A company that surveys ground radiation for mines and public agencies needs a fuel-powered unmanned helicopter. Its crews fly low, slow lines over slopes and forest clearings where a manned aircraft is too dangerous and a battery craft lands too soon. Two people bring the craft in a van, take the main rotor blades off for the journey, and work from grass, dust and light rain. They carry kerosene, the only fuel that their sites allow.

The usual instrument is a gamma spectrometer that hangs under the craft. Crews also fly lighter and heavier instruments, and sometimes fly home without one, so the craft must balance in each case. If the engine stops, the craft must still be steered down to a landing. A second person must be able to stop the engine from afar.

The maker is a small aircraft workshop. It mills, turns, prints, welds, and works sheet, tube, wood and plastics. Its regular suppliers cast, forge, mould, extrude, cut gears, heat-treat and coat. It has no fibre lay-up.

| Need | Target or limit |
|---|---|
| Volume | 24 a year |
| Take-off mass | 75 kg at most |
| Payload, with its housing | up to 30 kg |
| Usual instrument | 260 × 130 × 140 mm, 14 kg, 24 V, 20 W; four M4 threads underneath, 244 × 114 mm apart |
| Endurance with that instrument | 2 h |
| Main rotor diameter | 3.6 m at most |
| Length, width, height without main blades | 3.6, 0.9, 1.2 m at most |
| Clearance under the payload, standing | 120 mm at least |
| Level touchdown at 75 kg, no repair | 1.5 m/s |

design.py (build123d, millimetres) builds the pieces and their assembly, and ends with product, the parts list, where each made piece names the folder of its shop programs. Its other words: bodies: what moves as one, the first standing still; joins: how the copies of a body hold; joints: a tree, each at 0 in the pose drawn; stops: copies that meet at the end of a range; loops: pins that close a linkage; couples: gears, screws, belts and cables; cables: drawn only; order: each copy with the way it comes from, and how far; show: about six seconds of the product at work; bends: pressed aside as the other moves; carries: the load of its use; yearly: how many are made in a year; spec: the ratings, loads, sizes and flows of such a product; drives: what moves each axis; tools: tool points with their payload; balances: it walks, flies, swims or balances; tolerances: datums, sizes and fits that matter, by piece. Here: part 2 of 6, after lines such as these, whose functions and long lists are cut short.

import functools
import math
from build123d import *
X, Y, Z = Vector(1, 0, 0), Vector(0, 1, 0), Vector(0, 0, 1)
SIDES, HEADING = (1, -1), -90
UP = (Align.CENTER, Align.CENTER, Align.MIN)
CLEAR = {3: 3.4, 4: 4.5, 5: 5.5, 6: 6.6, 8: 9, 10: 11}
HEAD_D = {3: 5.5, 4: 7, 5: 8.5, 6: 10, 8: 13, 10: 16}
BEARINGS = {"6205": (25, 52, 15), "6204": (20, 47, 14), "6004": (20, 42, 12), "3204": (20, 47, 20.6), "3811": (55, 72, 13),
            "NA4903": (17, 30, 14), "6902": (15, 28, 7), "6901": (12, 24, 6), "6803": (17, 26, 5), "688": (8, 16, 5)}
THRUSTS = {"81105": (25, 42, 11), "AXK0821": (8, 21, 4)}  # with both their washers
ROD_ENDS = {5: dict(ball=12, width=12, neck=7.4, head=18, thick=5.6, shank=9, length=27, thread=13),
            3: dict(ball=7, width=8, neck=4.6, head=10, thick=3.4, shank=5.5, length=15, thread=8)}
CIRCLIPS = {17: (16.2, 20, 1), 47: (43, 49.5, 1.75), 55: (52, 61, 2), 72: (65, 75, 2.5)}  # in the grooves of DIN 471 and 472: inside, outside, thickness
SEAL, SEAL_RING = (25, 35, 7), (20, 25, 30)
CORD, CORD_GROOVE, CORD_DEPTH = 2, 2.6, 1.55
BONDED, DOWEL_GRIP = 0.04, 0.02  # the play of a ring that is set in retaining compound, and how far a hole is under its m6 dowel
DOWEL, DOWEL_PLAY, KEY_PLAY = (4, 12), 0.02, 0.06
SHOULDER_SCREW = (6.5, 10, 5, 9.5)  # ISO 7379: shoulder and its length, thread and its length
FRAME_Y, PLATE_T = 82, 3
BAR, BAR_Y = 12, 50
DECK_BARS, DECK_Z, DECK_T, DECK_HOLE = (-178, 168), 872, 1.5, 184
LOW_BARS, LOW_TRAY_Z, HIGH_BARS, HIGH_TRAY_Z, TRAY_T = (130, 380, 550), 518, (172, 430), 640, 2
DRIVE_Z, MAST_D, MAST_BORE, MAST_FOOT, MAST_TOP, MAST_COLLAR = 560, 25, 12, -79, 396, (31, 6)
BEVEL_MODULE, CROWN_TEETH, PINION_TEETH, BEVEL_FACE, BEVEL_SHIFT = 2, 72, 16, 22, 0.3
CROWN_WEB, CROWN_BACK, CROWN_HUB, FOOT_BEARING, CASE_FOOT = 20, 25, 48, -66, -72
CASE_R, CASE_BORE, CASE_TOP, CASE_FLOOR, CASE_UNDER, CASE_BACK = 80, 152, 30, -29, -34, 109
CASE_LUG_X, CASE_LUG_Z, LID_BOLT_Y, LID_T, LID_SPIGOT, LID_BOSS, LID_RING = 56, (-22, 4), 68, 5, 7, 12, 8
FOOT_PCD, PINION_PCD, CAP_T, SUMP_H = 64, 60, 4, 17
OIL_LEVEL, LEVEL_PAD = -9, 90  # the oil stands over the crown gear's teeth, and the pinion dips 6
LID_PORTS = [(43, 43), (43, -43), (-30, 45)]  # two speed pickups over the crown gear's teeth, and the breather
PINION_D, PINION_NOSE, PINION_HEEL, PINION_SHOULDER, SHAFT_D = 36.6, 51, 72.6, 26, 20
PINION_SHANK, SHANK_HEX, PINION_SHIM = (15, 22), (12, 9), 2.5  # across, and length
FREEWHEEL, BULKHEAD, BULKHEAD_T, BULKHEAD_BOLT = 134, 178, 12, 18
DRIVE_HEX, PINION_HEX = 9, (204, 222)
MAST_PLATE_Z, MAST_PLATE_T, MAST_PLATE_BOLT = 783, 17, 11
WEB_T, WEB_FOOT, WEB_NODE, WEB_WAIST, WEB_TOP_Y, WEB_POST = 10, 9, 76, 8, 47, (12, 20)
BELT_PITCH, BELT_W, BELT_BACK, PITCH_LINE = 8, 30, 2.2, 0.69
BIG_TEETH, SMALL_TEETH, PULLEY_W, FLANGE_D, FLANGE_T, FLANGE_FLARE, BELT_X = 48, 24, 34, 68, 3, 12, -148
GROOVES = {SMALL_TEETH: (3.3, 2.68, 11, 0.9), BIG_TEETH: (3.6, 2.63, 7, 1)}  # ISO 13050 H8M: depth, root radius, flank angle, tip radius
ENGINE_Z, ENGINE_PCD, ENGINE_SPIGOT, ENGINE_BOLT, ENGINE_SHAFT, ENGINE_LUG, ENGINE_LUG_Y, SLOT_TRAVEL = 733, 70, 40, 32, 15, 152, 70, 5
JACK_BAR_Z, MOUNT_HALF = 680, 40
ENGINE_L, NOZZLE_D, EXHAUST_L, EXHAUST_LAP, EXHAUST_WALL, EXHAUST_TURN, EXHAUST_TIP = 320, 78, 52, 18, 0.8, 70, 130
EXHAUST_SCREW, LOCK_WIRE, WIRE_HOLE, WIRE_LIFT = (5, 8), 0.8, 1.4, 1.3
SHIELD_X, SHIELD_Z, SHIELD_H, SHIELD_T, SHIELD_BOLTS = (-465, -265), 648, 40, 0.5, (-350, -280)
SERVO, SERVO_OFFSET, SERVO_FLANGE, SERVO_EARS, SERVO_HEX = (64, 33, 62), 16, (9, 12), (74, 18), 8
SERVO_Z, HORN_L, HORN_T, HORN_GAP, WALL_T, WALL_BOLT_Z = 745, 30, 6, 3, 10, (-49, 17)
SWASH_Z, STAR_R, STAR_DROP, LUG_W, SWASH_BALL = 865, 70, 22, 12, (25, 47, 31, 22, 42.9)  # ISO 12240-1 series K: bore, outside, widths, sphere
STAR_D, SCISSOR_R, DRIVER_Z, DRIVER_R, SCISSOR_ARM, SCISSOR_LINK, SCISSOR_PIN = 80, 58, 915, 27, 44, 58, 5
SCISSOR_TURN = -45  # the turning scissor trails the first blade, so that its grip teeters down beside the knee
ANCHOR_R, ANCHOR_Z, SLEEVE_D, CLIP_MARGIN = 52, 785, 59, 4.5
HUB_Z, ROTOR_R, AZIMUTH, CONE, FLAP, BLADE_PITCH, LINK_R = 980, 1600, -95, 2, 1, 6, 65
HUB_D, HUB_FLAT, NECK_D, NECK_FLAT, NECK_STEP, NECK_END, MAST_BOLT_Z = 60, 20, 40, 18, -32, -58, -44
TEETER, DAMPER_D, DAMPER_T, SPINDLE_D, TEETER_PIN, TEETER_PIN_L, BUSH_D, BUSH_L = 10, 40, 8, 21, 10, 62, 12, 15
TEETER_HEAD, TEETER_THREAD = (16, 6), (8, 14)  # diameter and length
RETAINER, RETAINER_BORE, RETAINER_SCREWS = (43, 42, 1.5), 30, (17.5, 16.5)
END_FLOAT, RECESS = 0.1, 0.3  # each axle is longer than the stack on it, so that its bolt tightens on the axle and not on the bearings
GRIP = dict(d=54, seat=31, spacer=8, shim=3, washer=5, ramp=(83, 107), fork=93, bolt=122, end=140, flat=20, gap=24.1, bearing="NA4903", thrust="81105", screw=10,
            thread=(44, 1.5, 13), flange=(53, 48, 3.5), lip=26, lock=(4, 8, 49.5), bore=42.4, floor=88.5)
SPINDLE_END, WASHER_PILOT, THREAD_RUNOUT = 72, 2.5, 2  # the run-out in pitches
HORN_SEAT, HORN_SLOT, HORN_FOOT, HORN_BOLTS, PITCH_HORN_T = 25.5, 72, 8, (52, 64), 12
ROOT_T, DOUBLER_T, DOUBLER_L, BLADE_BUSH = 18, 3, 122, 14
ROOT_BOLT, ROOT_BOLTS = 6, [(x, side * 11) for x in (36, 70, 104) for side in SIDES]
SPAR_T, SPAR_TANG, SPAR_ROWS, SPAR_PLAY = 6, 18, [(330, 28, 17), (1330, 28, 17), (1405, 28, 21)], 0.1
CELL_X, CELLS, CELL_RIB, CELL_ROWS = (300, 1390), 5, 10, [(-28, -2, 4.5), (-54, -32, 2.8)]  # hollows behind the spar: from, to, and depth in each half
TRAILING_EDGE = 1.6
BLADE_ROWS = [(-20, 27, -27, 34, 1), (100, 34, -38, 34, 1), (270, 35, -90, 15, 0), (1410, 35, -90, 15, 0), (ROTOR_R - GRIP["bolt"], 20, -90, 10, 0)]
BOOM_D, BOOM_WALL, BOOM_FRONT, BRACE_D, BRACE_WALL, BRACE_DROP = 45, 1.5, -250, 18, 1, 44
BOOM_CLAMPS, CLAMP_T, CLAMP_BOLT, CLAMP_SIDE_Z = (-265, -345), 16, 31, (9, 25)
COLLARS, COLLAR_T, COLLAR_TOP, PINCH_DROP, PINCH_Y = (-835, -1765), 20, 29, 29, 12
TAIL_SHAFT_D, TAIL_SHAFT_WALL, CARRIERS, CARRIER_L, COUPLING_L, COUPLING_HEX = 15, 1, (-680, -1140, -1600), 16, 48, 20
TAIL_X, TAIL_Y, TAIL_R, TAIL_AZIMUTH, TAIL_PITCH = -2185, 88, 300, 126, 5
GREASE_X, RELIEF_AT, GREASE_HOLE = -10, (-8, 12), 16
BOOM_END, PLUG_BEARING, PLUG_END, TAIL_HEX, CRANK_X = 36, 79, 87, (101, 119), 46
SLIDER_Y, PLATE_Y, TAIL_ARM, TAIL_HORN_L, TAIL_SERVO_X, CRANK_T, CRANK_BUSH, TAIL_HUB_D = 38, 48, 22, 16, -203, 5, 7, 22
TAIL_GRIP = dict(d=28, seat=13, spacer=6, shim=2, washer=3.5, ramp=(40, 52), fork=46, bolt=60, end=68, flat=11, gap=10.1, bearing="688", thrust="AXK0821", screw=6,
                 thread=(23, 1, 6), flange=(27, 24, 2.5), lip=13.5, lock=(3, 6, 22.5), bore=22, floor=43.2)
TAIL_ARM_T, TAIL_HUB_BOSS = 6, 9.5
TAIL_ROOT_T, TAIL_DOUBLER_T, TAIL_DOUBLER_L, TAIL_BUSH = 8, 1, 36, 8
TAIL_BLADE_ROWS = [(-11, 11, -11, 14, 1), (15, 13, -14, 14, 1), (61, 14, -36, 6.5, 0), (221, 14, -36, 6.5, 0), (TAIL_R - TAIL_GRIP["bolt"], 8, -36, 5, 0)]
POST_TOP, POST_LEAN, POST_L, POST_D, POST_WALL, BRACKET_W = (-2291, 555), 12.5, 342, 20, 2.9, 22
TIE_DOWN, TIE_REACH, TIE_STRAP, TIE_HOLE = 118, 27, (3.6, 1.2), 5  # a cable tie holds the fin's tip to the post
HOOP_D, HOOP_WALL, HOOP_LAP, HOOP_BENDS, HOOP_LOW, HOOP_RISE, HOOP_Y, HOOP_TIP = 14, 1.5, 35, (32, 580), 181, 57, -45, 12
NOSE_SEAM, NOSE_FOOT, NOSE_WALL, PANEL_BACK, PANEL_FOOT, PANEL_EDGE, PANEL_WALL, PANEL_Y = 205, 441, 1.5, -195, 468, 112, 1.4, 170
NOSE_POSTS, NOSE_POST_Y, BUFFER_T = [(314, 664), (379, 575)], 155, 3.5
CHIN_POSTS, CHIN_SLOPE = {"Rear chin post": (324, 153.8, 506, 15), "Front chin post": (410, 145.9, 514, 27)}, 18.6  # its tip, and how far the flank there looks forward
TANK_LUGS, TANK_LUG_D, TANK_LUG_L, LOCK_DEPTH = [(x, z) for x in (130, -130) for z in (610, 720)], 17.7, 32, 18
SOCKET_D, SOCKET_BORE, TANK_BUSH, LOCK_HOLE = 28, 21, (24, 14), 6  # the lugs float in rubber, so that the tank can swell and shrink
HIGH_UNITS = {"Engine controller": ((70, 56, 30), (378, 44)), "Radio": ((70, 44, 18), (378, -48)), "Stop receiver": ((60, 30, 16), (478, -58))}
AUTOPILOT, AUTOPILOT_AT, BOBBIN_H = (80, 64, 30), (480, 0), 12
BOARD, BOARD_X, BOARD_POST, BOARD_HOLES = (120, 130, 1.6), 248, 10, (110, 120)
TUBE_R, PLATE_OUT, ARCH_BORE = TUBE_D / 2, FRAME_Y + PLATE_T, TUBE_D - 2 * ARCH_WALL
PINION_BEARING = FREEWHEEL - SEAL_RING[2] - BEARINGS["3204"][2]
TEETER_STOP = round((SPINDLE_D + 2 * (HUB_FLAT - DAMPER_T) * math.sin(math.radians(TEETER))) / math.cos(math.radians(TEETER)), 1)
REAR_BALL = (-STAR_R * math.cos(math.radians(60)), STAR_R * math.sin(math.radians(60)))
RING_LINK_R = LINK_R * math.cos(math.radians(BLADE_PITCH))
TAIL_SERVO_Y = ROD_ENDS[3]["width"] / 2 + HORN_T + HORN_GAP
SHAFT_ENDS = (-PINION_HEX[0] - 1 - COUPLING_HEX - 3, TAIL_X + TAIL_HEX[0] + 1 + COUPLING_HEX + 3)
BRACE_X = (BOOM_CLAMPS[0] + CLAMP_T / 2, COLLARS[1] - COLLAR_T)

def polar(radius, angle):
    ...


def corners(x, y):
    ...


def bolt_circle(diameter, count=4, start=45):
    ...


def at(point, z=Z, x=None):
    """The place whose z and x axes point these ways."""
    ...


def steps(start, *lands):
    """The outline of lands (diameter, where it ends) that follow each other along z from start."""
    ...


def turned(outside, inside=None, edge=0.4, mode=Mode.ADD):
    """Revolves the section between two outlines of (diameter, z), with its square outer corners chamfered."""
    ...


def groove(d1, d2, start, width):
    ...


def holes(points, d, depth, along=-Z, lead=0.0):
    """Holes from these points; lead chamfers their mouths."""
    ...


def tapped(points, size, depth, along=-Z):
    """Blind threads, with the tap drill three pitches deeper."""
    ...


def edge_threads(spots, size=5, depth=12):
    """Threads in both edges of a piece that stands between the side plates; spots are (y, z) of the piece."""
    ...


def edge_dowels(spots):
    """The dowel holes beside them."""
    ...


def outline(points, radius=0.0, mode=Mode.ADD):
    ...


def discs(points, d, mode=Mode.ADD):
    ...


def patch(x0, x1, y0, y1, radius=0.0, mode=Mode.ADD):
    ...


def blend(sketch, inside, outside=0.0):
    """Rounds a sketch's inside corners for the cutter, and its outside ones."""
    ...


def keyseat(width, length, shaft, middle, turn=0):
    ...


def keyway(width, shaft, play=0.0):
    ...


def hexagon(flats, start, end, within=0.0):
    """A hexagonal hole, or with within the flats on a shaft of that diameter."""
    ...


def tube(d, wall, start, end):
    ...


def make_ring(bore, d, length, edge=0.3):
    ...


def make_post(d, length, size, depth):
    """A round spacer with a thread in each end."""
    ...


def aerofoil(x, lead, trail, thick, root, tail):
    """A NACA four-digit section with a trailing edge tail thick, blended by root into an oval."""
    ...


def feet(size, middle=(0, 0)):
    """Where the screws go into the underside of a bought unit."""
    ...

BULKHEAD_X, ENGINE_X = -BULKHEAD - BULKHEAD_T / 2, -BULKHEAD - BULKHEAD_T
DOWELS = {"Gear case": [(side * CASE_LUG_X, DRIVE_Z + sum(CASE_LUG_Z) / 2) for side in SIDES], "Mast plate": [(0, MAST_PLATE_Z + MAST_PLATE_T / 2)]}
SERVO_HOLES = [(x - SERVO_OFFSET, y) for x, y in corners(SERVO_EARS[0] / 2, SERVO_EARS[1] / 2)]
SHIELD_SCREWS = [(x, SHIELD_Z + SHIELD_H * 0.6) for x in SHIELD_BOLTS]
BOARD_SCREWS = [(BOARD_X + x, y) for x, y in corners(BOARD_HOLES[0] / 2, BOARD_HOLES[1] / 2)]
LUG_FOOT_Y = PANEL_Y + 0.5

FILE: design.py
def make_high_tray():
    with BuildPart() as part:
        with BuildSketch():
            patch(HIGH_BARS[0] - 10, AUTOPILOT_AT[0] + 50, -FRAME_Y + 3, FRAME_Y - 3, 8)
            for window in ((BOARD_X - 42, BOARD_X + 42, -48, 48), (314, 338, -62, 62), (350, 410, -22, 12)):
                patch(*window, 10, Mode.SUBTRACT)
            discs([(x, side * BAR_Y) for x in HIGH_BARS for side in SIDES] + [spot for unit in [*HIGH_UNITS.values(), (AUTOPILOT, AUTOPILOT_AT)] for spot in feet(*unit)], CLEAR[4], Mode.SUBTRACT)
            discs(BOARD_SCREWS, CLEAR[3], Mode.SUBTRACT)
        extrude(amount=TRAY_T)
    return part.part


def make_deck():
    with BuildPart() as part:
        with BuildSketch():
            patch(PANEL_BACK, NOSE_SEAM - 1, -PANEL_EDGE + 0.5, PANEL_EDGE - 0.5, 3)
            Circle(DECK_HOLE / 2, mode=Mode.SUBTRACT)
            discs([(x, side * BAR_Y) for x in DECK_BARS for side in SIDES], CLEAR[4], Mode.SUBTRACT)
            with Locations([(x, 0) for x in (-156, -140, -124, -108)]):  # air for the engine bay
                SlotOverall(140, 7, rotation=90, mode=Mode.SUBTRACT)
        extrude(amount=DECK_T)
    return part.part


def make_heat_shield():
    with BuildPart() as part:
        with BuildSketch(Plane.YZ.offset(SHIELD_X[0])):
            patch(-FRAME_Y, FRAME_Y, 0, 2 * SHIELD_H, 2 * SHIELD_T)
            patch(-FRAME_Y + SHIELD_T, FRAME_Y - SHIELD_T, SHIELD_T, 2 * SHIELD_H, SHIELD_T, Mode.SUBTRACT)
            patch(-FRAME_Y, FRAME_Y, 0, SHIELD_H, mode=Mode.INTERSECT)
        extrude(amount=SHIELD_X[1] - SHIELD_X[0])
        holes([(x, FRAME_Y, z - SHIELD_Z) for x, z in SHIELD_SCREWS], CLEAR[4], 2 * FRAME_Y, -Y)
    return part.part


def make_nose_post():
    return make_post(10, NOSE_POST_Y - PLATE_OUT, 4, 12)


def make_chin_post(name):
    """Its tip is cut to the slope of the nose's flank, toward +x."""
    tip, way = Vector(0, 0, CHIN_POSTS[name][1] - PLATE_OUT), Z.rotate(Axis.Y, CHIN_SLOPE)
    with BuildPart() as part:
        Cylinder(5, tip.Z + 5, align=UP)
        split(bisect_by=Plane(tip, z_dir=way), keep=Keep.BOTTOM)
        tapped([(0, 0, 0)], 4, 12, Z)
        tapped([tip], 3, 7, -way)
    return part.part


def make_tank_socket():
    length = PANEL_Y - PANEL_WALL - 0.1 - PLATE_OUT
    with BuildPart() as part:
        turned(steps(0, (SOCKET_D, length)), steps(0, (0, 5), (SOCKET_BORE, LUG_FOOT_Y - TANK_BUSH[1] - PLATE_OUT), (TANK_BUSH[0], length)), 0.5)
        holes([(0, 0, 0)], CLEAR[6], 5, Z)
        holes([(SOCKET_D / 2, 0, PANEL_Y - LOCK_DEPTH - PLATE_OUT)], CLEAR[4], SOCKET_D / 2, -X)
        holes([(0, 0, PANEL_Y - LOCK_DEPTH - PLATE_OUT)], 4, SOCKET_D / 2, -X)
    return part.part


def make_power_board():
    with BuildPart() as part:
        with BuildSketch():
            RectangleRounded(*BOARD[:2], 4)
            discs(corners(BOARD_HOLES[0] / 2, BOARD_HOLES[1] / 2), 3.2, Mode.SUBTRACT)
        extrude(amount=BOARD[2])
    return part.part


# ---------------------------------------------------------------- main gearbox, belt stage and engine mount

FOOT_SEAT = FOOT_BEARING + BEARINGS["6205"][2]
PINION_COLLAR = PINION_BEARING + BEARINGS["3204"][2]
LID_BOLTS = corners(CASE_LUG_X, LID_BOLT_Y)
CROWN_KEY, FREEWHEEL_KEY, ENGINE_KEY = (8, 25, -34), (6, BEARINGS["6204"][2], FREEWHEEL + 7), (5, 25, BELT_X - ENGINE_X)  # width, length, middle
FREEWHEEL_SEAT = (FREEWHEEL_KEY[0], FREEWHEEL_KEY[1] + FREEWHEEL_KEY[0], FREEWHEEL_KEY[2])  # its key is square-ended, and bears over the freewheel's whole width
PINION_GEAR = (BEVEL_MODULE, PINION_TEETH, CROWN_TEETH, BEVEL_FACE, BEVEL_SHIFT)
PULLEY_KEY, PULLEY_KEY_R = (3, 12, FREEWHEEL_KEY[2]), BEARINGS["6204"][1] / 2 - 1.5  # in the outer ring of the CSK20PP
SLEEVE_START = FREEWHEEL + 2 * BEARINGS["6204"][2]
SHANK_END = PINION_HEEL + PINION_SHANK[1]
SOCKET_HEX = (SHANK_END + 0.5, SHANK_END + SHANK_HEX[1] + 1)
WEB_Z = DRIVE_Z + CASE_TOP + LID_T


def pulley_d(teeth):
    return round(teeth * BELT_PITCH / math.pi - 2 * PITCH_LINE, 1)


def make_gear_case():
    with BuildPart() as part:
        with BuildSketch(Plane.XY.offset(CASE_UNDER)) as plan:
            Circle(CASE_R)
            for side in SIDES:
                patch(side * CASE_LUG_X - 8, side * CASE_LUG_X + 8, -FRAME_Y, FRAME_Y)
            patch(-CASE_BACK, 0, -30, 30)
            patch(0, LEVEL_PAD, -12, 12)
            blend(plan, 8, 2)
        extrude(amount=CASE_TOP - CASE_UNDER)
        with BuildSketch(Plane.XY.offset(CASE_FOOT)) as boss:
            Circle(31)
            discs(bolt_circle(FOOT_PCD), 13)
            blend(boss, 8)
        extrude(amount=CASE_UNDER - CASE_FOOT)
        holes([(0, 0, CASE_TOP)], CASE_BORE, CASE_TOP - CASE_FLOOR, lead=1)
        holes([(0, 0, CASE_FOOT)], BEARINGS["6205"][1], FOOT_SEAT - CASE_FOOT, Z, lead=1)
        holes([(0, 0, CASE_FOOT)], 46, -CASE_FOOT, Z)
        holes([(-CASE_BACK, 0, 0)], BEARINGS["3204"][1], CASE_BACK - PINION_BEARING, X, lead=1)
        holes([(-CASE_BACK, 0, 0)], 40, CASE_BACK - 60, X)
        tapped([(x, y, CASE_TOP) for x, y in LID_BOLTS], 5, 12)
        tapped([(x, y, CASE_FOOT) for x, y in bolt_circle(FOOT_PCD)], 4, 10, Z)
        tapped([(-CASE_BACK, y, z) for y, z in bolt_circle(PINION_PCD)], 4, 10, X)
        for side in SIDES:
            tapped([(end * CASE_LUG_X, side * FRAME_Y, z) for end in SIDES for z in CASE_LUG_Z], 5, 12, -side * Y)
            holes([(x, side * FRAME_Y, z - DRIVE_Z) for x, z in DOWELS["Gear case"]], DOWEL[0] - DOWEL_GRIP, DOWEL[1] - PLATE_T + 2, -side * Y)
        holes([(LEVEL_PAD, 0, OIL_LEVEL)], 8, LEVEL_PAD - CASE_BORE / 2 + 1, -X)  # M8 x 1; oil is filled until it runs out here
    return part.part


def make_gear_lid():
    spigot = CASE_BORE - 0.15
    with BuildPart() as part:
        turned(steps(-LID_SPIGOT, (spigot, 0), (198, LID_T), (44, LID_BOSS)), steps(-LID_SPIGOT, (142, LID_T - LID_RING), (96, 2), (27, LID_BOSS - SEAL[2]), (SEAL[1], LID_BOSS)))
        groove(CASE_BORE - 2 * CORD_DEPTH, CASE_BORE, -LID_SPIGOT + 2, CORD_GROOVE)
        with BuildSketch(Plane.XY.offset(-LID_SPIGOT)) as plan:
            Circle(CASE_R)
            discs(LID_BOLTS, 19)
            blend(plan, 8)
        extrude(amount=LID_SPIGOT + LID_BOSS, mode=Mode.INTERSECT)
        holes([(x, y, LID_T) for x, y in LID_BOLTS], CLEAR[5], LID_T)
        holes([(x, y, LID_T) for x, y in LID_PORTS], 8, LID_RING)  # M8 x 1
    return part.part


def make_mast_cap():
    """Holds the lower mast bearing up against its shoulder. Its z runs down from the case."""
    seat, spigot = BEARINGS["6205"][1], CASE_FOOT - FOOT_BEARING
    with BuildPart() as part:
        turned(steps(spigot, (seat - 0.1, 0), (FOOT_PCD + 12, CAP_T), (50, SUMP_H)), steps(spigot, (44, SUMP_H - 8), (8, SUMP_H)))  # M8 x 1 for the drain plug
        groove(seat - 2 * CORD_DEPTH, seat, spigot + 1.6, CORD_GROOVE)
        holes([(x, y, CAP_T) for x, y in bolt_circle(FOOT_PCD)], CLEAR[4], CAP_T)
    return part.part


def make_pinion_cap():
    seat, spigot = BEARINGS["3204"][1], PINION_COLLAR - CASE_BACK
    with BuildPart() as part:
        turned(steps(spigot, (seat - 0.1, 0), (PINION_PCD + 10, CAP_T), (44, 11)), steps(spigot, (39, 1), (27, 11 - SEAL[2]), (SEAL[1], 11)))
        groove(seat - 2 * CORD_DEPTH, seat, spigot + 1, CORD_GROOVE)
        holes([(x, y, CAP_T) for x, y in bolt_circle(PINION_PCD)], CLEAR[4], CAP_T)
    return part.part


def make_mast():
    """Ground to size in the gearbox, and a little under for the bonded upper bearing and the swashplate. The locknut clamps bearing, shim and crown gear against its collar."""
    upper = CASE_TOP + LID_BOSS + 30
    with BuildPart() as part:
        turned(steps(MAST_FOOT, (MAST_D, -CROWN_WEB), (MAST_COLLAR[0], MAST_COLLAR[1] - CROWN_WEB), (MAST_D, upper), (MAST_D - BONDED, MAST_TOP)), steps(MAST_FOOT, (MAST_BORE, MAST_TOP)), 1)
        groove(22.6, MAST_D, FOOT_BEARING + 0.5, 3)  # relief of the M25 x 1.5 thread
        for turn in (0, 180):
            keyseat(*CROWN_KEY[:2], MAST_D, CROWN_KEY[2], turn)
        holes([(MAST_D, 0, HUB_Z + MAST_BOLT_Z - DRIVE_Z)], 8, 2 * MAST_D, -X)
    return part.part


def make_mesh_shim():
    return make_ring(MAST_D + 0.1, 32, -CROWN_HUB - FOOT_SEAT)


def make_pinion_shaft():
    """Its z runs aft from the mast. The pinion's shank is pressed into its nose and drives by a hexagon; the teeth's thrust keeps it home."""
    nose = PINION_HEEL + PINION_SHIM
    with BuildPart() as part:
        turned(steps(nose, (PINION_SHOULDER, PINION_BEARING), (SHAFT_D, PINION_HEX[0] - 2), (11, PINION_HEX[1])),
               steps(nose, (PINION_SHANK[0] - DOWEL_GRIP, SOCKET_HEX[0]), (SHANK_HEX[0], SOCKET_HEX[1] + 4), (0, PINION_HEX[1])), 0.3)
        fillet(part.edges().filter_by(GeomType.CIRCLE).filter_by_position(Axis.Z, PINION_BEARING, PINION_BEARING).sort_by(SortBy.RADIUS)[0], 0.8)
        groove(18.4, SHAFT_D, BULKHEAD + BULKHEAD_T - 2.5, 2)  # relief of the M20 x 1 thread
        keyseat(*FREEWHEEL_SEAT[:2], SHAFT_D, FREEWHEEL_SEAT[2])
        hexagon(SHANK_HEX[0], *SOCKET_HEX)
        hexagon(DRIVE_HEX - 0.1, *PINION_HEX, within=11)
    return part.part


def make_pinion_shim():
    """Faced to the mounting distance that the pinion was lapped at; the mesh shim does the same for the crown gear."""
    return make_ring(PINION_SHANK[0] + 0.1, PINION_SHOULDER - 1, PINION_SHIM, 0.2)


def make_shaft_sleeve():
    return make_ring(SHAFT_D + 0.1, 26, BULKHEAD - SLEEVE_START)


def toothed_wheel(teeth):
    """Each groove has a round root, flared flanks and rounded tips."""
    depth, root, flank, tip = GROOVES[teeth]
    middle, (a, b) = pulley_d(teeth) / 2 - depth + root, polar(root, 90 + flank)
    with BuildSketch() as gap:
        discs([(middle, 0)], 2 * root)
        outline([(middle + a, -b), (middle + a + b, a - b), (middle + a + b, b - a), (middle + a, b)])
    with BuildSketch() as plan:
        Circle(pulley_d(teeth) / 2)
        with PolarLocations(0, teeth):
            add(gap.sketch, mode=Mode.SUBTRACT)
        blend(plan, 0, tip)
    extrude(plan.sketch, amount=PULLEY_W)


def make_big_pulley():
    seat = PULLEY_W / 2 + BEARINGS["6204"][2]
    with BuildPart() as part:
        toothed_wheel(BIG_TEETH)
        holes([(0, 0, 0)], BEARINGS["6204"][1] + BONDED, seat, Z, lead=0.4)
        holes([(0, 0, PULLEY_W)], 41, PULLEY_W, lead=0.4)
        keyway(PULLEY_KEY[0], BEARINGS["6204"][1] + 0.6)
        with BuildSketch() as windows:
            Circle(52)
            Circle(29, mode=Mode.SUBTRACT)
            with PolarLocations(40, 6):
                Rectangle(40, 7, mode=Mode.SUBTRACT)
            blend(windows, 0, 7)
        extrude(amount=PULLEY_W, mode=Mode.SUBTRACT)
    return part.part


def make_small_pulley():
    with BuildPart() as part:
        toothed_wheel(SMALL_TEETH)
        for z, way in ((0, Z), (PULLEY_W, -Z)):
            holes([(0, 0, z)], ENGINE_SHAFT, PULLEY_W, way, lead=0.4)
        keyway(ENGINE_KEY[0], ENGINE_SHAFT)
    return part.part


def make_pulley_flange():
    """Its z runs away from the pulley; beyond the teeth it flares, to lead the belt in."""
    foot = pulley_d(SMALL_TEETH)
    with BuildPart() as part:
        turned([(foot, 0), (FLANGE_D, (FLANGE_D - foot) / 2 * math.tan(math.radians(FLANGE_FLARE))), (FLANGE_D, FLANGE_T)], steps(0, (ENGINE_SHAFT + 0.1, FLANGE_T)), 0.3)
    return part.part


def make_bulkhead():
    """Carries the pinion shaft behind the pulley. For a new belt it slides aft off the shaft and out through a side plate's window."""
    shoulder, reach, size, length = SHOULDER_SCREW
    with BuildPart() as part:
        with BuildSketch() as plan:
            patch(-FRAME_Y, FRAME_Y, -26, 26, 2)
            for side in SIDES:
                patch(side * 30, side * 58, -17, 17, 7, Mode.SUBTRACT)
        extrude(amount=BULKHEAD_T)
        holes([(0, 0, BULKHEAD_T)], BEARINGS["6004"][1] + BONDED, BULKHEAD_T, lead=0.5)
        edge_threads([(side * BULKHEAD_BOLT, BULKHEAD_T / 2) for side in SIDES], size, reach + length - PLATE_T + 1.5)
        for side in SIDES:
            holes([(side * FRAME_Y, end * BULKHEAD_BOLT, BULKHEAD_T / 2) for end in SIDES], shoulder, reach - PLATE_T + 2, -side * X)
    return part.part


def make_engine_mount():
    with BuildPart() as part:
        with BuildSketch():
            patch(-FRAME_Y, FRAME_Y, -MOUNT_HALF, MOUNT_HALF, 2)
            for side in SIDES:
                patch(side * 38, side * 72, -24, 24, 7, Mode.SUBTRACT)
        extrude(amount=BULKHEAD_T)
        holes([(0, 0, BULKHEAD_T)], ENGINE_SPIGOT + 0.1, BULKHEAD_T)
        holes([(x, y, BULKHEAD_T) for x, y in bolt_circle(ENGINE_PCD)], CLEAR[6], BULKHEAD_T)
        edge_threads([(side * ENGINE_BOLT, BULKHEAD_T / 2) for side in SIDES])
    return part.part


def make_stay_spacer():
    return make_ring(CLEAR[5], 14, FRAME_Y - ENGINE_LUG_Y)


def make_exhaust():
    """Mitred for its tip, which throws the jet out to the left, clear of boom, aerial and fairing."""
    with BuildPart() as part:
        tube(NOZZLE_D + 2, EXHAUST_WALL, 0, EXHAUST_L + NOZZLE_D)
        split(bisect_by=Plane((0, 0, EXHAUST_L), z_dir=Z.rotate(Axis.Y, -EXHAUST_TURN / 2)), keep=Keep.BOTTOM)
        for angle in (90, 210, 330):
            holes([(0, 0, EXHAUST_LAP / 2)], CLEAR[EXHAUST_SCREW[0]], NOZZLE_D, X.rotate(Axis.Z, angle))
    return part.part


def make_exhaust_tip():
    with BuildPart() as part:
        tube(NOZZLE_D + 2, EXHAUST_WALL, -NOZZLE_D, EXHAUST_TIP)
        split(bisect_by=Plane((0, 0, 0), z_dir=Z.rotate(Axis.Y, EXHAUST_TURN / 2)), keep=Keep.TOP)
    return part.part


def make_mast_plate():
    """Carries the upper mast bearing. Its x runs across the frame, and its ears reach forward over the pylon web."""
    with BuildPart() as part:
        with BuildSketch() as plan:
            Circle(33)
            patch(-FRAME_Y, FRAME_Y, -18, 18)
            for side in SIDES:
                patch(side * WEB_TOP_Y - 8, side * WEB_TOP_Y + 8, -CASE_LUG_X - 7, 0)
            blend(plan, 6.5, 2)
            for side in SIDES:
                patch(side * 38, side * 64, -9, 11, 7, Mode.SUBTRACT)
        extrude(amount=MAST_PLATE_T)
        holes([(0, 0, MAST_PLATE_T)], BEARINGS["6205"][1] + BONDED, BEARINGS["6205"][2], lead=0.5)
        holes([(0, 0, MAST_PLATE_T)], 45, MAST_PLATE_T)
        holes([(side * WEB_TOP_Y, -CASE_LUG_X, MAST_PLATE_T) for side in SIDES], CLEAR[5], MAST_PLATE_T)
        edge_threads([(side * MAST_PLATE_BOLT, MAST_PLATE_T / 2) for side in SIDES])
        edge_dowels([(0, MAST_PLATE_T / 2)])
    return part.part


def make_pylon_web():
    """Crossed diagonals that take the upper mast bearing's side load down to the gear case. Its x runs across the frame; the front servo's ball screw moves between its arms."""
    high, (post, post_h), toe = MAST_PLATE_Z - WEB_Z, WEB_POST, LID_BOLT_Y + 7
    inner, outer = WEB_TOP_Y - post / 2, WEB_TOP_Y + post / 2
    half = [(toe - 26, 0), (toe, 0), (toe, WEB_FOOT), (toe - 18, WEB_FOOT), (WEB_WAIST, WEB_NODE), (outer, high - post_h), (outer, high), (inner, high), (inner, high - post_h)]
    with BuildPart() as part:
        with BuildSketch(Plane.XY.offset(-WEB_T / 2)) as plan:
            outline([(0, WEB_NODE - WEB_WAIST), *half, (0, WEB_NODE + WEB_WAIST), *((-x, y) for x, y in half[::-1])])
            blend(plan, 6.5)
        extrude(amount=WEB_T)
        holes([(side * LID_BOLT_Y, 0, 0) for side in SIDES], CLEAR[5], WEB_FOOT, Y)
        tapped([(side * WEB_TOP_Y, high, 0) for side in SIDES], 5, 14.5, -Y)
    return part.part


# ---------------------------------------------------------------- servos and swashplate

REAR_SERVO_Y = REAR_BALL[1] - HORN_L
BALL_HALF = ROD_ENDS[5]["width"] / 2
SWASH_SEAT = [-STAR_DROP + side * BEARINGS["3811"][2] / 2 for side in (-1, 1)]


def servo_wall(servos, anchor):
    """A wall across the frame with a window for each servo, about the height of their shafts."""
    low, high = -SERVO_OFFSET - 47, -SERVO_OFFSET + 47
    with BuildSketch() as plan:
        patch(-FRAME_Y, FRAME_Y, low, high)
        if anchor:
            patch(-LUG_W / 2, LUG_W / 2, 0, ANCHOR_Z - SERVO_Z + 6)
        else:
            patch(-64, 0, low + 10, high - 10, 7, Mode.SUBTRACT)
        for y in servos:
            patch(y - SERVO[1] / 2 - 0.3, y + SERVO[1] / 2 + 0.3, -SERVO_OFFSET - SERVO[0] / 2 - 0.3, -SERVO_OFFSET + SERVO[0] / 2 + 0.3, 3.3, Mode.SUBTRACT)
        for y in servos:
            patch(math.copysign(55, y), math.copysign(74, y), WALL_BOLT_Z[0] + 8, WALL_BOLT_Z[1] - 8, 7, Mode.SUBTRACT)
        blend(plan, 3.3, 2)
    extrude(plan.sketch, amount=WALL_T)
    holes([(y + b, a, WALL_T) for y in servos for a, b in SERVO_HOLES], 4, WALL_T)
    edge_threads([(z, WALL_T / 2) for z in WALL_BOLT_Z])


def make_rear_servo_wall():
    """The scissor on its lug keeps the swashplate's star from turning."""
    with BuildPart() as part:
        servo_wall([REAR_SERVO_Y, -REAR_SERVO_Y], anchor=True)
        holes([(LUG_W / 2, ANCHOR_Z - SERVO_Z, WALL_T / 2)], SCISSOR_PIN, LUG_W, -X)
    return part.part


def make_front_servo_wall():
    with BuildPart() as part:
        servo_wall([HORN_L], anchor=False)
    return part.part


def lever(length, thread):
    hub, eye = 9, 1.2 * thread
    lean = math.degrees(math.asin((hub - eye) / length))
    (a, b), (c, d) = polar(hub, 90 - lean), polar(eye, 90 - lean)
    with BuildSketch() as plan:
        Circle(hub)
        discs([(length, 0)], 2 * eye)
        outline([(a, -b), (length + c, -d), (length + c, d), (a, b)])
    extrude(plan.sketch, amount=HORN_T)
    hexagon(SERVO_HEX, 0, HORN_T)
    holes([(length, 0, HORN_T)], thread, HORN_T)


def make_servo_horn():
    with BuildPart() as part:
        lever(HORN_L, 5)
    return part.part


def make_tail_horn():
    with BuildPart() as part:
        lever(TAIL_HORN_L, 3)
    return part.part


def make_servo_post():
    return make_post(8, FRAME_Y - TAIL_SERVO_Y - SERVO_FLANGE[1], 4, 10)


def make_swash_star():
    """The half of the swashplate that doesn't turn, about the middle of its ball. It houses the bearing."""
    seat, face, groove_w = BEARINGS["3811"][1], REAR_BALL[0] + BALL_HALF, CIRCLIPS[72][2] + 0.1
    low, high = SWASH_SEAT[0] - 2.5, SWASH_SEAT[1] + groove_w + CLIP_MARGIN
    with BuildPart() as part:
        turned(steps(low, (STAR_D, -STAR_DROP - LUG_W / 2), (152, -STAR_DROP + LUG_W / 2), (STAR_D, high)), steps(low, (67, SWASH_SEAT[0]), (seat, high)))
        groove(seat, CIRCLIPS[72][1], SWASH_SEAT[1], groove_w)
        with BuildSketch(Plane.XY.offset(low)) as plan:
            Circle(STAR_D / 2 + 1)
            patch(0, STAR_R - BALL_HALF, -7, 7)
            patch(-ANCHOR_R - 7, 0, BALL_HALF, BALL_HALF + 12)
            for side in SIDES:
                outline([(face, side * 10), (face + 16, side * 10), (face + 16, side * (REAR_BALL[1] + 7)), (face, side * (REAR_BALL[1] + 7))])
            blend(plan, 3.5, 1.5)
        extrude(amount=high - low, mode=Mode.INTERSECT)
        tapped([(STAR_R - BALL_HALF, 0, -STAR_DROP)], 5, 15, -X)
        holes([(-ANCHOR_R, BALL_HALF, -STAR_DROP)], 5, 12, Y)
        holes([(face, side * REAR_BALL[1], -STAR_DROP) for side in SIDES], 5, 16, X)
    return part.part


def make_swash_ring():
    """The half that turns. It carries the ball, which so turns with the mast and only slides along it."""
    bore, socket, groove_w = BEARINGS["3811"][0], SWASH_BALL[3] / 2, CIRCLIPS[55][2] + 0.1
    low, high, lug_way = SWASH_SEAT[0] - groove_w - CLIP_MARGIN, socket + 1.85 + CLIP_MARGIN, X.rotate(Axis.Z, SCISSOR_TURN)
    with BuildPart() as part:
        turned(steps(low, (bore, SWASH_SEAT[1]), (SLEEVE_D, -LUG_W / 2), (122, LUG_W / 2), (SLEEVE_D, high)), steps(low, (44, -socket), (SWASH_BALL[1], high)))
        groove(SWASH_BALL[1], CIRCLIPS[47][1], socket, 1.85)
        groove(CIRCLIPS[55][0], bore, SWASH_SEAT[0] - groove_w, groove_w)
        with BuildSketch(Plane.XY.offset(low)) as plan:
            Circle(SLEEVE_D / 2 + 1)
            patch(-7, 7, -RING_LINK_R + BALL_HALF, RING_LINK_R - BALL_HALF)
            with Locations(Rot(0, 0, SCISSOR_TURN)):
                patch(0, SCISSOR_R - BALL_HALF, -7, 7)
            blend(plan, 6.5, 1.5)
        extrude(amount=high - low, mode=Mode.INTERSECT)
        for side in SIDES:
            tapped([(0, side * (RING_LINK_R - BALL_HALF), 0)], 5, 14, -side * Y)
        tapped([lug_way * (SCISSOR_R - BALL_HALF)], 5, 10, -lug_way)
    return part.part


def make_scissor_driver():
    """A slit collar on the mast."""
    with BuildPart() as part:
        with BuildSketch(Plane.XY.offset(-LUG_W / 2)) as plan:
            Circle(18)
            patch(0, DRIVER_R + 6, -6, 6)
            patch(-27, 0, -9, 9)
            blend(plan, 3.5, 1.5)
            Circle(MAST_D / 2, mode=Mode.SUBTRACT)
            patch(-30, 0, -1.75, 1.75, mode=Mode.SUBTRACT)
        extrude(amount=LUG_W)
        holes([(DRIVER_R, 6, 0)], SCISSOR_PIN, 12, -Y)
        holes([(-22, 9, 0)], CLEAR[4], 9, -Y)
        holes([(-22, 0, 0)], 4, 9, -Y)
    return part.part


def make_scissor_arm():
    with BuildPart() as part:
        with BuildSketch(Plane.XZ):
            with Locations((SCISSOR_ARM / 2, 0)):
                SlotCenterToCenter(SCISSOR_ARM, 11)
            discs([(0, 0), (SCISSOR_ARM, 0)], SCISSOR_PIN + 0.1, Mode.SUBTRACT)
        extrude(amount=11, both=True)
        with BuildSketch():
            patch(-20, 13, -6.1, 6.1, 3.5)
            patch(SCISSOR_ARM - 20, SCISSOR_ARM + 20, -6.1, 6.1, 3.5)
        extrude(amount=6, both=True, mode=Mode.SUBTRACT)
    return part.part


def make_scissor_link():
    with BuildPart() as part:
        with BuildSketch(Plane.XY.offset(-6)):
            Circle(5.5)
            patch(0, SCISSOR_LINK - ROD_ENDS[5]["length"] - 6, -5.5, 5.5)
            Circle(SCISSOR_PIN / 2, mode=Mode.SUBTRACT)
        extrude(amount=12)
        tapped([(SCISSOR_LINK - ROD_ENDS[5]["length"] - 6, 0, 0)], 5, 12, -X)
    return part.part


# ---------------------------------------------------------------- rotor heads and blades

def stack(grip):
    """Where the second bearing, the shim, the thrust bearing and the end washer of a grip begin."""
    width = BEARINGS[grip["bearing"]][2]
    second = grip["seat"] + width + grip["spacer"]
    return second, second + width, second + width + grip["shim"], second + width + grip["shim"] + THRUSTS[grip["thrust"]][2] + END_FLOAT


def make_hub():
    with BuildPart() as part:
        turned([(NECK_D, NECK_END), (NECK_D, -34), (HUB_D, -19), (HUB_D, 20), (34, 29)], steps(NECK_END, (MAST_D, DRIVE_Z + MAST_TOP - HUB_Z), (0, 29)), 0.6)
        for side in SIDES:
            with BuildSketch(Plane.XZ):
                outline([(side * NECK_FLAT, NECK_END), (side * 40, NECK_END), (side * 40, 30), (side * HUB_FLAT, 30), (side * HUB_FLAT, NECK_STEP), (side * NECK_FLAT, NECK_STEP)])
            extrude(amount=HUB_D, both=True, mode=Mode.SUBTRACT)
            holes([(side * HUB_FLAT, 0, 0)], DAMPER_D, DAMPER_T, -side * X, lead=0.5)
            tapped([(side * HUB_FLAT, y, z) for y, z in corners(*RETAINER_SCREWS)], 3, 8, -side * X)
        holes([(HUB_FLAT, 0, 0)], TEETER_STOP, 2 * HUB_FLAT, -X)  # the teeter stop, beyond the reach of full cyclic
        holes([(NECK_FLAT, 0, MAST_BOLT_Z)], 8, 2 * NECK_FLAT, -X)
        holes([(0, HUB_D / 2, 0)], BUSH_D, HUB_D, -Y)
    return part.part


def make_damper():
    return make_ring(SPINDLE_D - 0.6, DAMPER_D + 0.4, DAMPER_T, 0)

def make_damper_retainer():
    """Shuts a damper into its seat; the rubber bulges through its bore."""
    with BuildPart() as part:
        with BuildSketch():
            RectangleRounded(*RETAINER[:2], 4)
            Circle(RETAINER_BORE / 2, mode=Mode.SUBTRACT)
            discs(corners(*RETAINER_SCREWS), CLEAR[3], Mode.SUBTRACT)
        extrude(amount=RETAINER[2])
    return part.part


def make_teeter_pin():
    """Pressed through the spindle. Its head and its lock nut stand just clear of the hub, and keep it there should the fit let go."""
    (head, head_h), (size, length), half = TEETER_HEAD, TEETER_THREAD, TEETER_PIN_L / 2
    with BuildPart() as part:
        turned(steps(-half - head_h, (head, -half), (TEETER_PIN, half), (size, half + length)), edge=0.3)
        groove(6.2, size, half, 2)  # relief of the thread
    return part.part


def make_spindle():
    bore, end = BEARINGS[GRIP["bearing"]][0], SPINDLE_END
    with BuildPart() as part:
        turned(steps(-end, (bore, -GRIP["seat"]), (SPINDLE_D, GRIP["seat"]), (bore, end)))
        for side in SIDES:
            tapped([(0, 0, side * end)], 10, 20, -side * Z)
        holes([(0, SPINDLE_D, 0)], TEETER_PIN - DOWEL_GRIP, 2 * SPINDLE_D, -Y)
    return part.part


def blade_fork(grip, cone):
    """Cuts the fork of a grip whose z runs along the blade and whose y is the way it lifts; the blade rises by cone."""
    frame, gap, flat, reach = Plane(Pos(0, 0, grip["bolt"]) * Rot(-cone, 0, 0)), grip["gap"] / 2, grip["flat"], grip["fork"] - grip["bolt"]
    start, end = (along - grip["bolt"] for along in grip["ramp"])
    with BuildSketch(Plane(frame.origin, x_dir=frame.z_dir, z_dir=-X)) as side:
        patch(reach, 60, -gap, gap, gap * 0.78)
        for way in SIDES:
            outline([(start, way * (grip["d"] / 2 + 2)), (end, way * flat), (60, way * flat), (60, way * (grip["d"] / 2 + 2))])
    extrude(side.sketch, amount=grip["d"], both=True, mode=Mode.SUBTRACT)
    with BuildSketch(Plane((0, 0, grip["bolt"]), x_dir=Z, z_dir=Y)) as plan:
        tip = grip["end"] - grip["bolt"]
        for way in SIDES:
            outline([(0, way * (grip["d"] / 2 + 2)), (tip + 1, way * grip["d"] * 0.2), (tip + 1, way * (grip["d"] / 2 + 2))])
    extrude(plan.sketch, amount=grip["d"], both=True, mode=Mode.SUBTRACT)
    holes([frame.origin + frame.y_dir * grip["d"]], grip["screw"] + 0.1, 2 * grip["d"], -frame.y_dir)


def grip_bore(grip):
    """The outline of a grip's bore. It is blind, so that the cheeks are solid and the grease is flung onto the thrust bearing and no further."""
    size, pitch, length = grip["thread"]
    return steps(grip["seat"], (size, grip["seat"] + length + THREAD_RUNOUT * pitch), (grip["bore"], grip["floor"]), (0, grip["end"]))


def cartridge(grip, end, deeper=0):
    """Holds the radial bearings, and screws into the grip's mouth. A set screw locks it, in a hole that is drilled once it is tight."""
    (size, pitch, length), (rim, flats, thick), (lock, lock_l, lock_at), seat = grip["thread"], grip["flange"], grip["lock"], grip["seat"]
    turned(steps(seat - thick, (rim, seat), (size, seat + length), (grip["bore"] - 0.1, end)), steps(seat - thick, (grip["lip"], seat), (BEARINGS[grip["bearing"]][1], end)), 0.3)
    groove(size - 1.4 * pitch, size, seat, 1.6 * pitch)  # relief of the thread
    hexagon(flats, seat - thick, seat, within=rim)
    drill, bottom = lock + 0.1, lock_l + deeper - grip["d"] / 2
    holes([(bottom, 0, lock_at)], drill, size, -X)
    with Locations(at((bottom, 0, lock_at), X)):
        Cone(drill / 2, 0.05 * drill, 0.27 * drill, align=UP, mode=Mode.SUBTRACT)  # the drill's point


def make_grip():
    """Its z runs along the blade, y is up and x points to the leading edge."""
    with BuildPart() as part:
        turned(steps(GRIP["seat"], (GRIP["d"], GRIP["end"])), grip_bore(GRIP), 0.3)
        blade_fork(GRIP, CONE)
        with BuildSketch(Plane.YZ.offset(HORN_SEAT)):
            SlotCenterToCenter(2 * HORN_SLOT, PITCH_HORN_T + 0.05, rotation=90)  # its walls take the horn's twist
        extrude(amount=5, mode=Mode.SUBTRACT)
        holes([(HORN_SEAT, 0, r) for r in HORN_BOLTS], 4, HORN_SEAT, -X)
        holes([(0, 0, GRIP["lock"][2])], GRIP["lock"][0], GRIP["d"], -X)
    return part.part


def make_grip_cartridge():
    """Its end face hands the blade's pull to the shim."""
    with BuildPart() as part:
        cartridge(GRIP, stack(GRIP)[1])
    return part.part


def make_grip_spacer():
    return make_ring(26, BEARINGS[GRIP["bearing"]][1] - 0.1, GRIP["spacer"])


def make_grip_sleeve():
    """Spaces the inner rings; its collar keeps the grip from sliding inboard at rest."""
    length = GRIP["spacer"]
    with BuildPart() as part:
        turned(steps(0, (SPINDLE_D, RECESS), (25.5, length - RECESS), (SPINDLE_D, length)), steps(0, (BEARINGS[GRIP["bearing"]][0] + 0.1, length)), 0)
    return part.part


def make_grip_shim():
    """Backs the thrust bearing's whole washer."""
    return make_ring(THRUSTS[GRIP["thrust"]][0] + 1, GRIP["bore"] - 0.2, GRIP["shim"])


def make_end_washer():
    """Centres on the spindle's end, and carries the thrust bearing's shaft washer. Its nose keeps the inner rings in place, and the bolt's head lies in it."""
    (bore, outside, _), foot, thick = THRUSTS[GRIP["thrust"]], SPINDLE_END - stack(GRIP)[3], GRIP["washer"]
    nose = stack(GRIP)[1] + END_FLOAT - stack(GRIP)[3]
    with BuildPart() as part:
        turned(steps(nose, (SPINDLE_D, foot - WASHER_PILOT), (bore - 0.05, 0), (outside - 1, thick)),
               steps(nose, (BEARINGS[GRIP["bearing"]][0] + 0.05, foot), (10.5, foot + thick), (HEAD_D[10] + 1, thick)), 0.3)
    return part.part


def make_pitch_horn():
    """Reaches in from the leading side of the grip to the teeter axis."""
    foot = HORN_SEAT + HORN_FOOT
    with BuildPart() as part:
        with BuildSketch(Plane.XY.offset(-PITCH_HORN_T / 2)) as plan:
            outline([(HORN_BOLTS[1] + 7, HORN_SEAT), (HORN_BOLTS[1] + 7, foot), (41, foot), (41, 42), (20, LINK_R - 2), (20, LINK_R + 7), (BALL_HALF, LINK_R + 7), (BALL_HALF, LINK_R - 8), (33, HORN_SEAT)])
            blend(plan, 3.5, 1.5)
        extrude(amount=PITCH_HORN_T)
        holes([(r, foot, 0) for r in HORN_BOLTS], CLEAR[4], HORN_FOOT, -Y)
        holes([(BALL_HALF, LINK_R, 0)], 5, 18, X)
    return part.part


def blade(rows, thick, tail, hole):
    add(Solid.make_loft([aerofoil(*row, tail) for row in rows], ruled=True))
    Box(4 * ROTOR_R, 400, thick, mode=Mode.INTERSECT)
    holes([(0, 0, thick / 2)], hole, thick)


def spar_plan(root, play=0.0):
    """From the tang between the doublers, the spar sweeps forward into the blade's nose."""
    rows = [(root, SPAR_TANG, -SPAR_TANG), (DOUBLER_L, SPAR_TANG, -SPAR_TANG), *SPAR_ROWS]
    with BuildSketch() as plan:
        outline([(x, trail - play) for x, _, trail in rows] + [(x, lead + play) for x, lead, _ in rows[::-1] if x != SPAR_ROWS[1][0]])
        fillet(plan.vertices().filter_by_position(Axis.X, 0, SPAR_ROWS[1][0]), 200)
        fillet(plan.vertices().group_by(Axis.X)[-1], 3.2)
    return plan.sketch


def blade_hollows():
    """What is routed into the flat face of each half of a blade: name, outline and depth."""
    found, pitch = [("bed of the spar", spar_plan(BLADE_ROWS[0][0] - 10, SPAR_PLAY), SPAR_T / 2)], (CELL_X[1] - CELL_X[0] + CELL_RIB) / CELLS
    for back, front, depth in CELL_ROWS:
        with BuildSketch() as row:
            for k in range(CELLS):
                patch(CELL_X[0] + k * pitch, CELL_X[0] + (k + 1) * pitch - CELL_RIB, back, front, 8)
        found.append(("row of cells", row.sketch, depth))
    return found


def blade_half(keep):
    """The halves are bonded round the spar."""
    hollows = blade_hollows()
    with BuildPart() as part:
        blade(BLADE_ROWS, ROOT_T, TRAILING_EDGE, BLADE_BUSH)
        holes([(x, y, ROOT_T / 2) for x, y in ROOT_BOLTS], ROOT_BOLT + 0.1, ROOT_T)
        split(bisect_by=Plane.XY, keep=keep)
        for _, plan, depth in hollows:
            extrude(plan, amount=depth, both=True, mode=Mode.SUBTRACT)
    return part.part


def make_main_blade():
    return blade_half(Keep.TOP)


def make_blade_underside():
    return blade_half(Keep.BOTTOM)


def make_nose_weight():
    """The blade's spar, in one piece from the blade bolt to the tip. Against flutter it brings the section's centre of mass to 26% of the chord."""
    plan = spar_plan(BLADE_ROWS[0][0])
    with BuildPart() as part:
        extrude(plan, amount=SPAR_T)
        holes([(0, 0, SPAR_T)], BLADE_BUSH, SPAR_T)
        holes([(x, y, SPAR_T) for x, y in ROOT_BOLTS], ROOT_BOLT + 0.1, SPAR_T)
    return part.part


def make_root_doubler():
    """Bonded on, and bolted through the spar's tang."""
    with BuildPart() as part:
        with BuildSketch():
            outline([(-19, -21), (55, -24), (DOUBLER_L, -19), (DOUBLER_L, 19), (55, 24), (-19, 21)], 8)
            Circle(BLADE_BUSH / 2, mode=Mode.SUBTRACT)
            discs(ROOT_BOLTS, ROOT_BOLT + 0.1, Mode.SUBTRACT)
        extrude(amount=DOUBLER_T)
    return part.part


def make_blade_bush():
    return make_ring(GRIP["screw"] + 0.1, BLADE_BUSH - BONDED, ROOT_T + 2 * DOUBLER_T)


def make_tail_hub():
    bore, end = BEARINGS[TAIL_GRIP["bearing"]][0], stack(TAIL_GRIP)[3]
    boss, seat = TAIL_HUB_BOSS, TAIL_GRIP["seat"]
    with BuildPart() as part:
        turned(steps(-end, (bore, -seat), (10.4, -boss), (TAIL_HUB_D, boss), (10.4, seat), (bore, end)), edge=0.3)
        for side in SIDES:
            tapped([(0, 0, side * end)], 4, 12, -side * Z)
            with BuildSketch(Plane.XZ.offset(side * 9)):
                Rectangle(30, 30)
            extrude(amount=side * 5, mode=Mode.SUBTRACT)
        holes([(0, 9, 0)], 10, 18, -Y)
        holes([(TAIL_HUB_D / 2, 0, 0)], 3, TAIL_HUB_D, -X)
    return part.part


def make_tail_grip():
    seat = TAIL_GRIP["seat"]
    with BuildPart() as part:
        turned(steps(seat, (2 * TAIL_ARM + 10, seat + TAIL_ARM_T), (TAIL_GRIP["d"], TAIL_GRIP["end"])), grip_bore(TAIL_GRIP), 0.3)
        with BuildSketch(Plane.XY.offset(seat)) as arm:
            Circle(TAIL_GRIP["d"] / 2 + 0.5)
            with Locations((TAIL_ARM / 2, 0)):
                SlotCenterToCenter(TAIL_ARM, 8)
            blend(arm, 4)
        extrude(amount=TAIL_GRIP["end"], mode=Mode.INTERSECT)
        blade_fork(TAIL_GRIP, 0)
        holes([(TAIL_ARM, 0, seat)], 3, TAIL_ARM_T, Z)
        holes([(0, 0, TAIL_GRIP["lock"][2])], TAIL_GRIP["lock"][0], TAIL_GRIP["d"], -X)
    return part.part


def make_tail_grip_cartridge():
    """Its end face hands the blade's pull to the shim."""
    with BuildPart() as part:
        cartridge(TAIL_GRIP, stack(TAIL_GRIP)[1], deeper=1)
    return part.part


def make_tail_grip_spacer():
    """Bears on the outer rings alone; thick, because the lock screw stops on it."""
    return make_ring(11, BEARINGS[TAIL_GRIP["bearing"]][1] - 0.1, TAIL_GRIP["spacer"], 0.2)


def make_tail_grip_shim():
    """Backs the thrust bearing's whole washer. It centres in the grip's bore, and is recessed over the radial bearing's inner ring."""
    bore, thick = THRUSTS[TAIL_GRIP["thrust"]][0], TAIL_GRIP["shim"]
    with BuildPart() as part:
        turned(steps(0, (TAIL_GRIP["bore"] - 0.2, thick)), steps(0, (12.4, RECESS), (bore + 1, thick)), 0)
    return part.part


def make_tail_grip_washer():
    """Backs the thrust bearing's shaft washer as far out as the needles run."""
    return make_ring(4.2, THRUSTS[TAIL_GRIP["thrust"]][1], TAIL_GRIP["washer"])


def make_tail_blade():
    with BuildPart() as part:
        blade(TAIL_BLADE_ROWS, TAIL_ROOT_T, 1.2, TAIL_BUSH)
    return part.part


def make_tail_doubler():
    with BuildPart() as part:
        with BuildSketch():
            outline([(-10, -9), (12, -10), (TAIL_DOUBLER_L, -6), (TAIL_DOUBLER_L, 6), (12, 10), (-10, 9)], 3)
            Circle(TAIL_BUSH / 2, mode=Mode.SUBTRACT)
        extrude(amount=TAIL_DOUBLER_T)
    return part.part


def make_tail_blade_bush():
    return make_ring(TAIL_GRIP["screw"] + 0.1, TAIL_BUSH - BONDED, TAIL_ROOT_T + 2 * TAIL_DOUBLER_T, 0.2)


# ---------------------------------------------------------------- boom, tail drive and tail pitch

BOOM_R, BOOM_BORE = BOOM_D / 2, BOOM_D - 2 * BOOM_WALL
MITRE_KEY, SLIDER_KEY = (4, 8, 15.5), (3, 30, 43)
TAIL_SEAT = BEARINGS["6901"][1] + BONDED
HUB_FACE = TAIL_Y - 9
POST_WAY = (-Z).rotate(Axis.Y, POST_LEAN)
POST_HEAD = Vector(POST_TOP[0], 0, POST_TOP[1])
HOOP_BOLT, HOOP_WAY = Vector(COLLARS[1], HOOP_Y, DRIVE_Z - PINCH_DROP), X.rotate(Axis.Y, -HOOP_RISE)
HOOP_PATH = [POST_HEAD + POST_WAY * (POST_L - HOOP_LAP), POST_HEAD + POST_WAY * ((HOOP_LOW - POST_HEAD.Z) / POST_WAY.Z),
             HOOP_BOLT + HOOP_WAY * ((HOOP_LOW - HOOP_BOLT.Z) / HOOP_WAY.Z), HOOP_BOLT + HOOP_WAY * HOOP_TIP]
HOOP_PIN = POST_L - HOOP_LAP / 2
GREASE_PORT = Vector(TAIL_X + GREASE_X, 0, DRIVE_Z + 50)
FIN_TIE = at(POST_HEAD + POST_WAY * TIE_DOWN, -POST_WAY, X.rotate(Axis.Y, POST_LEAN))


def make_boom():
    with BuildPart() as part:
        tube(BOOM_D, BOOM_WALL, TAIL_X + BOOM_END, BOOM_FRONT)
        for way in (Y, -X):
            holes([(0, 0, TAIL_X + CRANK_X)], CLEAR[4], BOOM_D, way)
    return part.part


def make_brace():
    """Guides the tail pushrod inside it. The collars hold it."""
    with BuildPart() as part:
        tube(BRACE_D, BRACE_WALL, BRACE_X[1], BRACE_X[0])
    return part.part


def make_boom_block():
    with BuildPart() as part:
        with BuildSketch(Plane.XY.offset(-CLAMP_T / 2)):
            patch(-FRAME_Y, FRAME_Y, 0.5, 32, 2)
            Circle(BOOM_R, mode=Mode.SUBTRACT)
            for side in SIDES:
                patch(side * 41, side * 64, 7, 26, 7, Mode.SUBTRACT)
        extrude(amount=CLAMP_T)
        tapped([(side * CLAMP_BOLT, 0.5, 0) for side in SIDES], 6, 15, Y)
        edge_threads([(z, 0) for z in CLAMP_SIDE_Z])
    return part.part


def make_boom_cap():
    with BuildPart() as part:
        with BuildSketch(Plane.XY.offset(-CLAMP_T / 2)) as plan:
            outline([(-38, -0.5), (-38, -18), (-24, -18), (-13, -BRACE_DROP - 13), (13, -BRACE_DROP - 13), (24, -18), (38, -18), (38, -0.5)][::-1])
            blend(plan, 3.5, 2)
            Circle(BOOM_R, mode=Mode.SUBTRACT)
        extrude(amount=CLAMP_T)
        holes([(0, -BRACE_DROP, CLAMP_T / 2)], BRACE_D + 0.5, CLAMP_T)
        holes([(side * CLAMP_BOLT, -18, 0) for side in SIDES], CLEAR[6], 18, Y)
    return part.part


def make_collar():
    """One screw across the slit draws it shut on boom and brace."""
    with BuildPart() as part:
        with BuildSketch(Plane.XY.offset(-COLLAR_T / 2)) as plan:
            Circle(BOOM_R + 3)
            patch(-PINCH_Y, PINCH_Y, -BRACE_DROP, 0)
            discs([(0, -BRACE_DROP)], 2 * PINCH_Y)
            patch(-7, 7, 0, COLLAR_TOP)
            blend(plan, 3.5)
            Circle(BOOM_R + 0.02, mode=Mode.SUBTRACT)
            discs([(0, -BRACE_DROP)], BRACE_D + 0.04, Mode.SUBTRACT)
            patch(-2.75, 2.75, -BRACE_DROP, 0, mode=Mode.SUBTRACT)
        extrude(amount=COLLAR_T)
        holes([(-PINCH_Y, -PINCH_DROP, 0)], CLEAR[5], PINCH_Y, X)
        holes([(0, -PINCH_DROP, 0)], 5, PINCH_Y, X)
        holes([(0, COLLAR_TOP, 0)], 5, 10, -Y)
    return part.part


def make_tail_shaft():
    with BuildPart() as part:
        tube(TAIL_SHAFT_D - 1.5 * BONDED, TAIL_SHAFT_WALL - 0.75 * BONDED, SHAFT_ENDS[1], SHAFT_ENDS[0])
        holes([(0, TAIL_SHAFT_D, z) for z in (SHAFT_ENDS[0] - 13, SHAFT_ENDS[1] + 13)], 3, 2 * TAIL_SHAFT_D, -Y)
    return part.part


def make_coupling():
    """Bonded and pinned on the tail shaft. The front one is locked on its hexagon, the rear one slides."""
    with BuildPart() as part:
        turned(steps(0, (16, COUPLING_HEX - 2), (20, COUPLING_L)), steps(0, (DRIVE_HEX, COUPLING_HEX), (12, COUPLING_HEX + 3), (TAIL_SHAFT_D + 0.1, COUPLING_L)), 0.3)
        hexagon(DRIVE_HEX, 0, COUPLING_HEX)
        holes([(0, 10, COUPLING_HEX + 16)], 3, 20, -Y)
        holes([(0, 10, COUPLING_HEX / 2)], 4, 10, -Y)
    return part.part
